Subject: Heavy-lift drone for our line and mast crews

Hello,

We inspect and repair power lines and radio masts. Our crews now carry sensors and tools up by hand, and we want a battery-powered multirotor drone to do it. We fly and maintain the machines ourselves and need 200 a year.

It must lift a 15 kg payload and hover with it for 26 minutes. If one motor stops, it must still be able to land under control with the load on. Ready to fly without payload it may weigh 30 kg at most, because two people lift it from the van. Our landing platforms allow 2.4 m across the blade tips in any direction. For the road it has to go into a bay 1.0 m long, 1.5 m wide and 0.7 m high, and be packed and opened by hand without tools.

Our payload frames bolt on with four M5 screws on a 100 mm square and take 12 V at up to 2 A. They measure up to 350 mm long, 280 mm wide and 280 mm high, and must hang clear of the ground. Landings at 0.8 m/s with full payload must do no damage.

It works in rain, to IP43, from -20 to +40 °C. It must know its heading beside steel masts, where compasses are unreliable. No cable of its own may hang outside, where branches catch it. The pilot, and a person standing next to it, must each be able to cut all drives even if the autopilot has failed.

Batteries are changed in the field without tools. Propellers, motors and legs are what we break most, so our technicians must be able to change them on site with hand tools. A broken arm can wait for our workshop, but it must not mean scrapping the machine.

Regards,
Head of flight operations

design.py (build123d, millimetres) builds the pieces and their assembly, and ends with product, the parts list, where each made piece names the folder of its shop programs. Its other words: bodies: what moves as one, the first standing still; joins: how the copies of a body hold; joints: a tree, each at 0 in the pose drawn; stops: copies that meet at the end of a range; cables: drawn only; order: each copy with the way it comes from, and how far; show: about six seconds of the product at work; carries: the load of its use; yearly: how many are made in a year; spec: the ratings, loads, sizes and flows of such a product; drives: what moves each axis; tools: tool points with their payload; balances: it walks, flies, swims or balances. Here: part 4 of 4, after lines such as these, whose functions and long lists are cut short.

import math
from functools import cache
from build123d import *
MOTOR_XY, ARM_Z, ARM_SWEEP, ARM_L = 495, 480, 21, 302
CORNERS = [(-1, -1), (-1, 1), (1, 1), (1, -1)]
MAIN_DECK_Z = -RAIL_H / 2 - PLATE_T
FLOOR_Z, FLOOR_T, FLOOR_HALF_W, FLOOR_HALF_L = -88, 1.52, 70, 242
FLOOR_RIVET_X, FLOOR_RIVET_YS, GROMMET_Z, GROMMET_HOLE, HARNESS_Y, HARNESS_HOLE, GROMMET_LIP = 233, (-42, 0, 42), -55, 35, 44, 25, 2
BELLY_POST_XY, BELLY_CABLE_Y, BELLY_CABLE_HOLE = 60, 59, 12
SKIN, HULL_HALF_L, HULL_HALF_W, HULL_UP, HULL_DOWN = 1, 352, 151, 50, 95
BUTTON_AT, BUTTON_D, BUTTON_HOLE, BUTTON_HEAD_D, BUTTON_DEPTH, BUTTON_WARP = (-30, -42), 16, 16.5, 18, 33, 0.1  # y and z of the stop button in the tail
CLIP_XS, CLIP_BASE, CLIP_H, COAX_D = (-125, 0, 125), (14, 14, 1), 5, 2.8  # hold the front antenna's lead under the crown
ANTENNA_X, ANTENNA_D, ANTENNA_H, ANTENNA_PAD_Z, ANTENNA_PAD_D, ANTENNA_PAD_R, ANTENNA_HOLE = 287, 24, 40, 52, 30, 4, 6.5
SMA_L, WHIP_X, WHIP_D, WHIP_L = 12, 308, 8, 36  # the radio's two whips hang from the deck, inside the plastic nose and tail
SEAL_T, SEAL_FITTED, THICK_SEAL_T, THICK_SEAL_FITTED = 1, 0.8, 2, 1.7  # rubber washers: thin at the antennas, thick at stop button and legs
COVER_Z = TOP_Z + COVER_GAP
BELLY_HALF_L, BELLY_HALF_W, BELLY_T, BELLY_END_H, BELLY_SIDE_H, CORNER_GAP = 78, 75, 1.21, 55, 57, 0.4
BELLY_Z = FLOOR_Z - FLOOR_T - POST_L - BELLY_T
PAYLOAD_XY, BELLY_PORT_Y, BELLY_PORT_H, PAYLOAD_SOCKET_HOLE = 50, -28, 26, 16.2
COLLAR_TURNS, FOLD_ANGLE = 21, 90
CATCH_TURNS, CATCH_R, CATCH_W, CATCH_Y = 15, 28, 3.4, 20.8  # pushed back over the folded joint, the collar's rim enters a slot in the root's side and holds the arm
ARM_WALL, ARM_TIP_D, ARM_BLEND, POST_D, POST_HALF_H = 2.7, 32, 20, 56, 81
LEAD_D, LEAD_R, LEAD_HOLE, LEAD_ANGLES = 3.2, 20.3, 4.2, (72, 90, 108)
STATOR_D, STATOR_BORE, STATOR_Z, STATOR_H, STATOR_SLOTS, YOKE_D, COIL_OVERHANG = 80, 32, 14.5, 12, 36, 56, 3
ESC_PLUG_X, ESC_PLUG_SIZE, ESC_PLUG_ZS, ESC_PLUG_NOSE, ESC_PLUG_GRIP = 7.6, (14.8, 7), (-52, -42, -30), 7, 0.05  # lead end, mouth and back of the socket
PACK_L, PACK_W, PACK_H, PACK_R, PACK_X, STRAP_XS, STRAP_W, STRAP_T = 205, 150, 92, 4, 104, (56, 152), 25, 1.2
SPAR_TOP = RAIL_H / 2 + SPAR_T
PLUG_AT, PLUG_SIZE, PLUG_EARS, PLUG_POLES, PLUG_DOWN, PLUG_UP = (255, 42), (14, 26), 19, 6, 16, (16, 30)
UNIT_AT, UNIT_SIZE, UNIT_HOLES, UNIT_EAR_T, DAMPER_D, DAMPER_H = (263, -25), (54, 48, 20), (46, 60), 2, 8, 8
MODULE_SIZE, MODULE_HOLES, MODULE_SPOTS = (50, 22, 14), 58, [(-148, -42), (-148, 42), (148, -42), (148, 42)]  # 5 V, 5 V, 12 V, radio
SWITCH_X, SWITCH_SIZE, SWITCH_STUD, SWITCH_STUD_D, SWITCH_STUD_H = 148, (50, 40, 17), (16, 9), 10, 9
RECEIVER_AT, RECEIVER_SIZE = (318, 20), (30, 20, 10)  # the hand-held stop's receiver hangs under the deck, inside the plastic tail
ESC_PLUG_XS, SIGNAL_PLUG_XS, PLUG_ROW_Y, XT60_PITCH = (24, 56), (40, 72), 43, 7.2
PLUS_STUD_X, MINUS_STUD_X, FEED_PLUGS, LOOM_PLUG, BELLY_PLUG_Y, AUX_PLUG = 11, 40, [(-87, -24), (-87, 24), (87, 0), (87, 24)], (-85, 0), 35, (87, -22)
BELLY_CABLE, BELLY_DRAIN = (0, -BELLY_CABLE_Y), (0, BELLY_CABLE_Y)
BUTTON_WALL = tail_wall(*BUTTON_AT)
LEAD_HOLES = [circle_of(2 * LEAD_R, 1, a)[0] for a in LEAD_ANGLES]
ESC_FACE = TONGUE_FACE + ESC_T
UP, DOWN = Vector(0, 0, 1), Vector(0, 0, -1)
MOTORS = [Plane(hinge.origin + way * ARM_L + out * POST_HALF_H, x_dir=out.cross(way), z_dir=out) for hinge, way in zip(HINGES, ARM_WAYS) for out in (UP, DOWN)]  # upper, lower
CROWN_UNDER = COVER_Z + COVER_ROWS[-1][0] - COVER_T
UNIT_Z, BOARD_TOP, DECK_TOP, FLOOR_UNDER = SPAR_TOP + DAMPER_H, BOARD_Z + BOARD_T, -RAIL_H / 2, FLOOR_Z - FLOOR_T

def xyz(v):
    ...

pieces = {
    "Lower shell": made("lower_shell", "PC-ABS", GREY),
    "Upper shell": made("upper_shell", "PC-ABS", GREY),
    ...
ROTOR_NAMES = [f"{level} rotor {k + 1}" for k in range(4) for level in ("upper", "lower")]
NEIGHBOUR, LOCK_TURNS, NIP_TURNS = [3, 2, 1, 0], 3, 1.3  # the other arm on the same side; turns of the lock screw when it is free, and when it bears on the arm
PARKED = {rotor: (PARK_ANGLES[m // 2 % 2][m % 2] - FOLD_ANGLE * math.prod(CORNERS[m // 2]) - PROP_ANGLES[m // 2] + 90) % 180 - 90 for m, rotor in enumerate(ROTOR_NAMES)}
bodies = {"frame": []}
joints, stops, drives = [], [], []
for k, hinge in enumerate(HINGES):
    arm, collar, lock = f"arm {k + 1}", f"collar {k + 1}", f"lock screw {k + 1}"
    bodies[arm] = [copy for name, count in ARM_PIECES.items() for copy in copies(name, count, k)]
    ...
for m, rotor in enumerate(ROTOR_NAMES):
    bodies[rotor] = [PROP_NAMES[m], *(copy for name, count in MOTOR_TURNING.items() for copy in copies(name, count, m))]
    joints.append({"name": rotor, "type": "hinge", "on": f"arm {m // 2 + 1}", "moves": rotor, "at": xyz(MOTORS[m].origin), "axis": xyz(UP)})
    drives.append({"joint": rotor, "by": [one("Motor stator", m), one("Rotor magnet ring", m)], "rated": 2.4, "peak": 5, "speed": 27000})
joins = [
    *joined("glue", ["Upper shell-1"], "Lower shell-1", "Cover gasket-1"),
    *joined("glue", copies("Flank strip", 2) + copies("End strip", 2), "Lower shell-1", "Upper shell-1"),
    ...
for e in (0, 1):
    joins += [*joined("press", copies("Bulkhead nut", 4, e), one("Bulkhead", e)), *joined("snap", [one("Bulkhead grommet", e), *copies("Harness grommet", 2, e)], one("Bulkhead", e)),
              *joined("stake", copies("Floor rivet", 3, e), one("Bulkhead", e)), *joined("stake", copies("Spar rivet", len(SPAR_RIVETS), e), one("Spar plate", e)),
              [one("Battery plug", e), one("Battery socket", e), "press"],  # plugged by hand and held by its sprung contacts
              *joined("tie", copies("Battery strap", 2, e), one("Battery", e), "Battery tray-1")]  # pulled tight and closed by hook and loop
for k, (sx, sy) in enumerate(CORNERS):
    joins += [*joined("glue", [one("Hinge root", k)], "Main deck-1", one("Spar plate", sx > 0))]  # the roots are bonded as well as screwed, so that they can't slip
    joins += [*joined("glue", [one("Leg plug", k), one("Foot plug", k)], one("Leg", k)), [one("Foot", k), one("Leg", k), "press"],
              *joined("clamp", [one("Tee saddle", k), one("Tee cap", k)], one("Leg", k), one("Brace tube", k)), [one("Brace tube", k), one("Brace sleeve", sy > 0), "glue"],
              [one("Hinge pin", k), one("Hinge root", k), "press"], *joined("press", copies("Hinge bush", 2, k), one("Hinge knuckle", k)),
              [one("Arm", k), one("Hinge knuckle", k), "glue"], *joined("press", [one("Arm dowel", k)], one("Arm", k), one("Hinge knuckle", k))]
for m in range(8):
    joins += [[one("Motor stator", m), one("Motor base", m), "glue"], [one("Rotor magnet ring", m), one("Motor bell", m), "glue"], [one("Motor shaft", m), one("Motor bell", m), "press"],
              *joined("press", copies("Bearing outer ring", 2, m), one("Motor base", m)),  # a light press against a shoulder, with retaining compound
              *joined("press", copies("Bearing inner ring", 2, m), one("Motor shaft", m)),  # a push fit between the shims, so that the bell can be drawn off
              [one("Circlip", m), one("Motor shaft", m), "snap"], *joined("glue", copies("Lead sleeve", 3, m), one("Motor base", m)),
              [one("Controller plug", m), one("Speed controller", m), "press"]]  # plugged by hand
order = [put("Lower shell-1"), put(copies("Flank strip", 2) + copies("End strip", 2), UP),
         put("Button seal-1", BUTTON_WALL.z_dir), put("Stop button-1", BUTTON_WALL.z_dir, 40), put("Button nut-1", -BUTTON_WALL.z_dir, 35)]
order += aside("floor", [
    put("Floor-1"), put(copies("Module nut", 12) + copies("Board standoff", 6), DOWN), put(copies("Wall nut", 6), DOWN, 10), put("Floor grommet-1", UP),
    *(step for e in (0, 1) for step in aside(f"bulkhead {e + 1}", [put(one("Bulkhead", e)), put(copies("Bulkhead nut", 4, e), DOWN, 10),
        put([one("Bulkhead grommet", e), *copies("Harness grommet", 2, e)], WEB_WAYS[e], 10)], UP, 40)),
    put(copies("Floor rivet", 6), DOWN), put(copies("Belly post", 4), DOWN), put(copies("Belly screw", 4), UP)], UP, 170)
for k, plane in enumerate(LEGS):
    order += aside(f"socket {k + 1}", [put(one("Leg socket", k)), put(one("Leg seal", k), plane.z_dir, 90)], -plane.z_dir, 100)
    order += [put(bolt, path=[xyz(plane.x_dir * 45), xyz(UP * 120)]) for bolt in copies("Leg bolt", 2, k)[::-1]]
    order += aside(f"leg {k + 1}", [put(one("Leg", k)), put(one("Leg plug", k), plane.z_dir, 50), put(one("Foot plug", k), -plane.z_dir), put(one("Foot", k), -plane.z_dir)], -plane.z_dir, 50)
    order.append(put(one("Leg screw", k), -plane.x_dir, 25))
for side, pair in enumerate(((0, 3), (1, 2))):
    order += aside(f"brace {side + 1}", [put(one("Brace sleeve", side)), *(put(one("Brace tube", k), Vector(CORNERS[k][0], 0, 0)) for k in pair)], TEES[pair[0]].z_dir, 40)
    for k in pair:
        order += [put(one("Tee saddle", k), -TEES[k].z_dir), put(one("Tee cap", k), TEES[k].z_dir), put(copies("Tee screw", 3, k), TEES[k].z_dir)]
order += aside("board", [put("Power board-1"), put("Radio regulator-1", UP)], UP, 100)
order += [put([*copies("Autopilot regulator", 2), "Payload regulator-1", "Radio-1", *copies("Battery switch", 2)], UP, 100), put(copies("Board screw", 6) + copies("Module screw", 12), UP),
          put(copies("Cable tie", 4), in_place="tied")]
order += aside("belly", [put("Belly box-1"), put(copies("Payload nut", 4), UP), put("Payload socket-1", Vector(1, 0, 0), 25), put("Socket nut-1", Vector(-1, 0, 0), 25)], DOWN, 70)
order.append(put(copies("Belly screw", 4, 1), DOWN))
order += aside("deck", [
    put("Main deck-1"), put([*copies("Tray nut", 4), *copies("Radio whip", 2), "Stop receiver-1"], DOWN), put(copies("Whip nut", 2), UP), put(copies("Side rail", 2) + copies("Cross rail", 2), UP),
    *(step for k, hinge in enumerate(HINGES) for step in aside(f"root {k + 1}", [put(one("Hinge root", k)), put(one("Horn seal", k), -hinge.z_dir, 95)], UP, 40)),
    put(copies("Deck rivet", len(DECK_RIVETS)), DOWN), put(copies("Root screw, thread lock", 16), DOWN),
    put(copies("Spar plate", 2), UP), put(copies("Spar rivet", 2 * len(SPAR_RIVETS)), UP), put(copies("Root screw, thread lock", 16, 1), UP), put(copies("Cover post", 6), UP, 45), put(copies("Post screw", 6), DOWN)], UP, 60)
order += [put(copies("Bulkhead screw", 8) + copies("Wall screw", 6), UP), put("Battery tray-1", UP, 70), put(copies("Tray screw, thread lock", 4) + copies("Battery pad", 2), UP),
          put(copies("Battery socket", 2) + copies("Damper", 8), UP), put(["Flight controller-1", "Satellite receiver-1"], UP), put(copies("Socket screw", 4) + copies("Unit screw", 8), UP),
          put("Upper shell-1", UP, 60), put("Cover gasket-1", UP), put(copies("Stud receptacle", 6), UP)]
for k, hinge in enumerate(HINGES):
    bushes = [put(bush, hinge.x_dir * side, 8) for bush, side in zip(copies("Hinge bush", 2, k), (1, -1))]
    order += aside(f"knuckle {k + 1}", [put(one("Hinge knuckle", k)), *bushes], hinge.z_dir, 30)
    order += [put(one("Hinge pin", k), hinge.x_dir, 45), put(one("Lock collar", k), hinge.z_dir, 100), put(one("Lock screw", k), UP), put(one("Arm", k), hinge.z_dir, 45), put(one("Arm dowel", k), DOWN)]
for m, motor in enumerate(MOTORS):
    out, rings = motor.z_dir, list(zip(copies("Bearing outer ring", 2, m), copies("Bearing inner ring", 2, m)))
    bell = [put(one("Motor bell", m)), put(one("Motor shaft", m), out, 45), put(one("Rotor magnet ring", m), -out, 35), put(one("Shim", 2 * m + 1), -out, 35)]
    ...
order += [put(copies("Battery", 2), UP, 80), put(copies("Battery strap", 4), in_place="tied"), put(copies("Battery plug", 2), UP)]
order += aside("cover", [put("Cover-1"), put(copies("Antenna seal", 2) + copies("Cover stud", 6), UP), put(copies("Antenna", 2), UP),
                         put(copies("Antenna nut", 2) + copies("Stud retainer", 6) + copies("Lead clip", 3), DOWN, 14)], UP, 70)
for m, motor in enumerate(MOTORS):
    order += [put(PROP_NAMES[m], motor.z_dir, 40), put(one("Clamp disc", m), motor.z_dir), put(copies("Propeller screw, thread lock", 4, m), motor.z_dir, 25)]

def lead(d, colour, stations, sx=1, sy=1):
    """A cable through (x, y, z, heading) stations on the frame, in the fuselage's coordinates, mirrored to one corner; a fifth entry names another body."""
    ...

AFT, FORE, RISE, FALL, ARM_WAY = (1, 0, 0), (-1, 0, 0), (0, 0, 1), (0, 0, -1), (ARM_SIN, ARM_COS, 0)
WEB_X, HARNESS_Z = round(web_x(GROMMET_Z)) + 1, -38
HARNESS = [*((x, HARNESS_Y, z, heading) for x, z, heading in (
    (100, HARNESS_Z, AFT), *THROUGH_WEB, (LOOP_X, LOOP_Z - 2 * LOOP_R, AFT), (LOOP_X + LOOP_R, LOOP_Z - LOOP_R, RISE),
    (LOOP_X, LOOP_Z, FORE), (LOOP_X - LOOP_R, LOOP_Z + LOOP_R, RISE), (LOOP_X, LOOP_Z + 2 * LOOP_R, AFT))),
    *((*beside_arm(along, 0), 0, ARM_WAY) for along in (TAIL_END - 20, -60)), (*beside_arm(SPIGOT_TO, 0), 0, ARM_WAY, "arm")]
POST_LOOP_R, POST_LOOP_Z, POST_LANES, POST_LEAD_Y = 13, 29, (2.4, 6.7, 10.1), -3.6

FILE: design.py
def arm_lead(d, colour, k, start_x, across, high, lane):
    """One wire of an arm's harness: from its plug on the board, beside the others through bulkhead, deck and hinge, to the upper or lower controller.
    In the post it first runs away from its controller and turns back: drawn straight, this loop brings the plug 50 out of the post."""
    arm, motor = f"arm {k + 1}", MOTORS[2 * k + (high < 0)]
    stations = [(start_x, PLUG_ROW_Y, BOARD_TOP, RISE), (start_x, PLUG_ROW_Y, HARNESS_Z + high - 18, RISE), (start_x + 18, PLUG_ROW_Y + across / 2, HARNESS_Z + high, AFT)][:3 if start_x < 65 else 2]
    for x, y, z, heading, *body in HARNESS:
        way = Vector(heading).normalized()
        beside = UP.cross(way) if abs(way.Y) > 0.01 else Vector(0, 1, 0)
        stations.append((*(Vector(x, y, z) + beside * across + way.cross(beside) * high), heading, *[arm] * len(body)))
    wire, r, far = lead(d, colour, stations, *CORNERS[k]), POST_LOOP_R, -POST_HALF_H - POST_LOOP_Z
    loop = [(3 * r, 3 - POST_HALF_H, -1, 0), (2 * r, 3 - POST_HALF_H - r, 0, -1), (2 * r, far, 0, -1), (r, far - r, -1, 0), (0, far, 0, 1), (0, ESC_PLUG_ZS[0], 0, 1)]
    wire["through"] += [[arm, xyz(motor.from_local_coords((lane, POST_LEAD_Y + y, z))), xyz(motor.y_dir * j + motor.z_dir * h)] for y, z, j, h in loop]
    return wire


cables = []
for k, (sx, sy) in enumerate(CORNERS):
    for plug_x, signal_x, side in zip(ESC_PLUG_XS, SIGNAL_PLUG_XS, (1, -1)):
        cables += [arm_lead(4.2, colour, k, plug_x + pole * XT60_PITCH / 2, pole * 3.6, side * 4.2, POST_LANES[pole * side * sx * sy > 0]) for colour, pole in (("red", -1), ("black", 1))]
        cables.append(arm_lead(2.5, "white", k, signal_x, 0, side * 7.5, POST_LANES[2]))
for m, motor in enumerate(MOTORS):
    for x, y in LEAD_HOLES:
        way = [((x, ESC_FACE, -24), motor.y_dir), ((x, y - 12, -24), motor.y_dir), ((x, y, -12), motor.z_dir), ((x, y, STATOR_Z), motor.z_dir)]
        cables.append({"d": LEAD_D, "finish": "black rubber", "through": [[f"arm {m // 2 + 1}", xyz(motor.from_local_coords(p)), xyz(heading)] for p, heading in way]})
TERMINAL_Z, TERMINAL_REACH, PACK_LEAD_Z = FLOOR_Z + SWITCH_SIZE[2] + SWITCH_STUD_H / 2, SWITCH_STUD[0] + SWITCH_STUD_D / 2, GROMMET_Z - 5
for s in (-1, 1):
    for colour, pole, stud_x in (("red", 1, PLUS_STUD_X), ("black", -1, MINUS_STUD_X)):
        x, y, top = PLUG_AT[0], PLUG_AT[1] + pole * PLUG_POLES, SPAR_TOP + PLUG_UP[1]
        cables.append(lead(6.5, colour, [(PACK_X + PACK_L / 2, y, top + 20, AFT), (x - 20, y, top + 20, AFT), (x, y, top, FALL)], s, s))
        inward = [(x, y, SPAR_TOP - PLUG_DOWN, FALL), (x + 4, y - 6, -40, (0, -0.5, -0.9)), (WEB_X + 22, 8 + pole * 5, PACK_LEAD_Z - 3, (-1, -0.8, 0)), (WEB_X - 4, pole * 4, PACK_LEAD_Z, FORE)]
        onward = [(stud_x + 26, pole * 4, GROMMET_Z + 3 + 4 * pole, FORE), (stud_x, 0, BOARD_TOP, FALL)]
        switch_in, switch_out = ((SWITCH_X + end * TERMINAL_REACH, SWITCH_STUD[1], TERMINAL_Z, FORE) for end in (1, -1))
        runs = [[*inward, switch_in], [switch_out, *onward]] if pole > 0 else [[*inward, (130, -4, PACK_LEAD_Z, FORE), *onward]]
        cables += [lead(6.5, colour, run, s, s) for run in runs]
MODULE_END, MODULE_LEAD_Z, MODULE_TOP, UNIT_X, UNIT_Y = MODULE_SIZE[0] / 2, FLOOR_Z + 9, FLOOR_Z + MODULE_SIZE[2], -UNIT_AT[0], -UNIT_AT[1]
LEFT, RIGHT, OVERHEAD_Z = (0, -1, 0), (0, 1, 0), -34
RADIO_X, RADIO_SIDE = MODULE_SPOTS[3][0], MODULE_SPOTS[3][1] - MODULE_SIZE[1] / 2


def through_web(end, way, y, z):
    """Through the middle grommet of the front (-1) or rear (1) bulkhead, forward (-1) or aft (1)."""
    return [(end * x, y, GROMMET_Z + z, (way, 0, 0)) for x in (WEB_X - 8, WEB_X + 20)[::end * way]]


def to_autopilot(y, z, x):
    """From the front bulkhead's middle grommet up through deck and spar plate to the flight controller."""
    return [*through_web(-1, -1, y, z), (UNIT_X + x, UNIT_Y + y - 3, -15, RISE), (UNIT_X + x, UNIT_Y + y - 3, UNIT_Z, RISE)]


def from_radio(x):
    return [(RADIO_X + x, RADIO_SIDE + 4, MODULE_TOP, RISE)]


for (x, y), (module_x, module_y), colour in zip(FEED_PLUGS, MODULE_SPOTS, ("red", "red", "red", "grey")):  # the radio's carries 5 V
    s, side = math.copysign(1, x), math.copysign(1, module_y)
    cables.append(lead(3, colour, [(x, y, BOARD_TOP, RISE), (x + s * 11, y + side * 6, BOARD_TOP + 13, (s, side * 0.8, 0)), (module_x - s * MODULE_END, module_y - side * 7, MODULE_LEAD_Z, (s, 0, 0))]))
cables.append(lead(3, "yellow", [(*AUX_PLUG, BOARD_TOP, RISE), (AUX_PLUG[0] + 9, AUX_PLUG[1] - 9, BOARD_TOP + 11, (1, -1.4, 0)), (MODULE_SPOTS[2][0] - MODULE_END, MODULE_SPOTS[2][1] - 7, MODULE_LEAD_Z, AFT)]))
for x, y in MODULE_SPOTS[:2]:  # both 5 V leads
    side = math.copysign(1, y)
    cables.append(lead(3, "grey", [(x + 15, y - side * 8, MODULE_TOP, RISE), (x + 3, side * 26, GROMMET_Z - 3, (-1, -side * 0.6, 0.3)), *to_autopilot(side * 9.6, 2, -2)]))
cables.append(lead(6, "grey", [(*LOOM_PLUG, BOARD_TOP, RISE), (LOOM_PLUG[0] - 30, 0, GROMMET_Z + 3, FORE), *to_autopilot(0, 3, -2)]))
cables.append(lead(4, "blue", [(-UNIT_X, -UNIT_Y, UNIT_Z, FALL), (-UNIT_X, -UNIT_Y, -15, FALL), *through_web(1, -1, 0, 8), (100, 0, OVERHEAD_Z, FORE), (-100, 0, OVERHEAD_Z, FORE), *to_autopilot(-4.5, 9.5, 5)]))
cables.append(lead(3, "grey", [*from_radio(-18), (100, 8, OVERHEAD_Z, FORE), (-100, 8, OVERHEAD_Z, FORE), *to_autopilot(4.5, 9.5, 5)]))  # radio to flight controller
WHIP_TOP = MAIN_DECK_Z + SMA_L
for end, start in ((-1, [*from_radio(-9), (100, 20, OVERHEAD_Z, FORE), (-100, 20, OVERHEAD_Z, FORE), *through_web(-1, -1, 10.5, -4)]), (1, [*from_radio(9), *through_web(1, 1, 8, 5)])):
    cables.append(lead(COAX_D, "black", [*start, (end * (WHIP_X - 48), 2, -56, (end, 0, 0)), (end * (WHIP_X - 20), 0, -28, RISE), (end * (WHIP_X - 20), 0, WHIP_TOP + 6, RISE),
                                         (end * (WHIP_X - 10), 0, WHIP_TOP + 16, (end, 0, 0)), (end * WHIP_X, 0, WHIP_TOP + 6, FALL), (end * WHIP_X, 0, WHIP_TOP, FALL)]))
BUTTON_BACK, SWITCH_TOP = BUTTON_WALL.from_local_coords((0, 0, SKIN + THICK_SEAL_FITTED - BUTTON_DEPTH)), FLOOR_Z + SWITCH_SIZE[2]
for run in ([(*BUTTON_BACK, tuple(-BUTTON_WALL.z_dir)), (270, -18, -52, FORE), *through_web(1, -1, -9, 3), (SWITCH_X + 26, -14, GROMMET_Z, FORE), (SWITCH_X + 10, -14, SWITCH_TOP, FALL)],
            [(SWITCH_X, 13, SWITCH_TOP, RISE), (SWITCH_X, 24, SWITCH_TOP + 11, RIGHT), (RADIO_X, RADIO_SIDE + 4, MODULE_TOP, FALL)],
            [(SWITCH_X - 10, -14, SWITCH_TOP, RISE), (100, -14, OVERHEAD_Z, FORE), (-100, 14, OVERHEAD_Z - 6, FORE), (10 - SWITCH_X, 14, SWITCH_TOP, FALL)],
            [*from_radio(18), *through_web(1, 1, 10.5, -1), (250, 12, -48, (1, 0.2, 0.4)),
             (RECEIVER_AT[0] - RECEIVER_SIZE[0] / 2, RECEIVER_AT[1], MAIN_DECK_Z - RECEIVER_SIZE[2] / 2, AFT)]):  # the enable loop; the last run also feeds the stop receiver
    cables.append(lead(3, "orange", run))
UNIT_TOP, STUD_Z, CLIP_Z = UNIT_Z + UNIT_SIZE[2], COVER_Z + ANTENNA_PAD_Z + SEAL_FITTED - SMA_L, CROWN_UNDER - CLIP_H / 2
COIL_AT, COIL_Z, COIL_RISE = (250, -22), UNIT_TOP + 14, 1


def coil(radius, quarters):
    """An antenna lead lies in a coil over the receiver, clear of the packs, so that the cover can be lifted and laid over the tail."""
    turns = [(math.radians(90 * n), COIL_Z + COIL_RISE * n) for n in range(quarters + 1)]
    return [(COIL_AT[0] + radius * math.cos(a), COIL_AT[1] + radius * math.sin(a), z, (-math.sin(a), math.cos(a), 0)) for a, z in turns]


cables.append(lead(COAX_D, "black", [(COIL_AT[0] + 22, COIL_AT[1] - 14, UNIT_TOP, RISE), *coil(22, 7), (ANTENNA_X - 10, -8, STUD_Z - 12, (1, 1, 0)), (ANTENNA_X, 0, STUD_Z, RISE)]))
cables.append(lead(COAX_D, "black", [(COIL_AT[0] + 30, COIL_AT[1] - 14, UNIT_TOP, RISE), *coil(30, 4), (COIL_AT[0], 8, 86, (-1, 0, 0.4)), (195, 2, CLIP_Z - 8, (-1, 0, 0.3)), *((x, 0, CLIP_Z, FORE) for x in (*CLIP_XS[::-1], -160)),
                                     (12 - ANTENNA_X, 0, STUD_Z - 12, FORE), (-ANTENNA_X, 0, STUD_Z, RISE)]))
cables.append(lead(3, "grey", [(0, -BELLY_PLUG_Y, BOARD_TOP, RISE), (0, -(BELLY_PLUG_Y + BELLY_CABLE_Y) / 2, BOARD_TOP + 16, LEFT), (*BELLY_CABLE, BOARD_TOP, FALL), (*BELLY_CABLE, FLOOR_Z - 12, FALL),
                               (30, BELLY_PORT_Y - 4, BELLY_Z + BELLY_PORT_H, (1, 0.4, 0)), (BELLY_HALF_L - 15, BELLY_PORT_Y, BELLY_Z + BELLY_PORT_H, AFT)]))  # payload socket

SPIN = {rotor: 1440 * (1 if m % 2 else -1) for m, rotor in enumerate(ROTOR_NAMES)}


def each_arm(joint, value, arms=range(4)):
    return {f"{joint} {k + 1}": value for k in arms}


product = {
    "name": "Coaxial X8 heavy-lift multirotor drone",
    "yearly": 200,
    "pieces": pieces,
    "bodies": bodies,
    "joins": joins,
    "joints": joints,
    "stops": stops,
    "drives": drives,
    "tools": [{"on": "Belly box-1", "at": [0, 0, round(ARM_Z + BELLY_Z, 2)], "payload_kg": 15}],
    "carries": [{"on": ["Belly box-1"], "newtons": 150}],
    "balances": True,
    "cables": cables,
    "order": order,
    "show": [{"move": SPIN, "seconds": 2.4, "steady": True}, {"move": {**{rotor: SPIN[rotor] + PARKED[rotor] for rotor in SPIN}, **each_arm("lock screw", 360 * LOCK_TURNS)}, "seconds": 0.5},
             {"move": each_arm("collar", 360 * COLLAR_TURNS), "seconds": 0.8}, {"move": each_arm("fold", FOLD_ANGLE, (0, 2)), "seconds": 1}, {"move": each_arm("fold", FOLD_ANGLE, (1, 3)), "seconds": 1},
             {"move": each_arm("collar", 360 * CATCH_TURNS), "seconds": 0.5}, {"move": each_arm("lock screw", 360 * NIP_TURNS), "seconds": 0.3}],
    "spec": {"grams": 24600,
             "volts": 51.8, "watts": 5800, "run_hours": 0.43, "ip": 43, "celsius": [-20, 40], "rpm": 2900,
             "loads": [{"on": "Motor base-1", "newtons": 230, "way": [0, 0, 1]}],  # the full thrust of one arm's two rotors, put on the upper motor
             "mates": [["Belly box-1", "holes 100"]]},
}
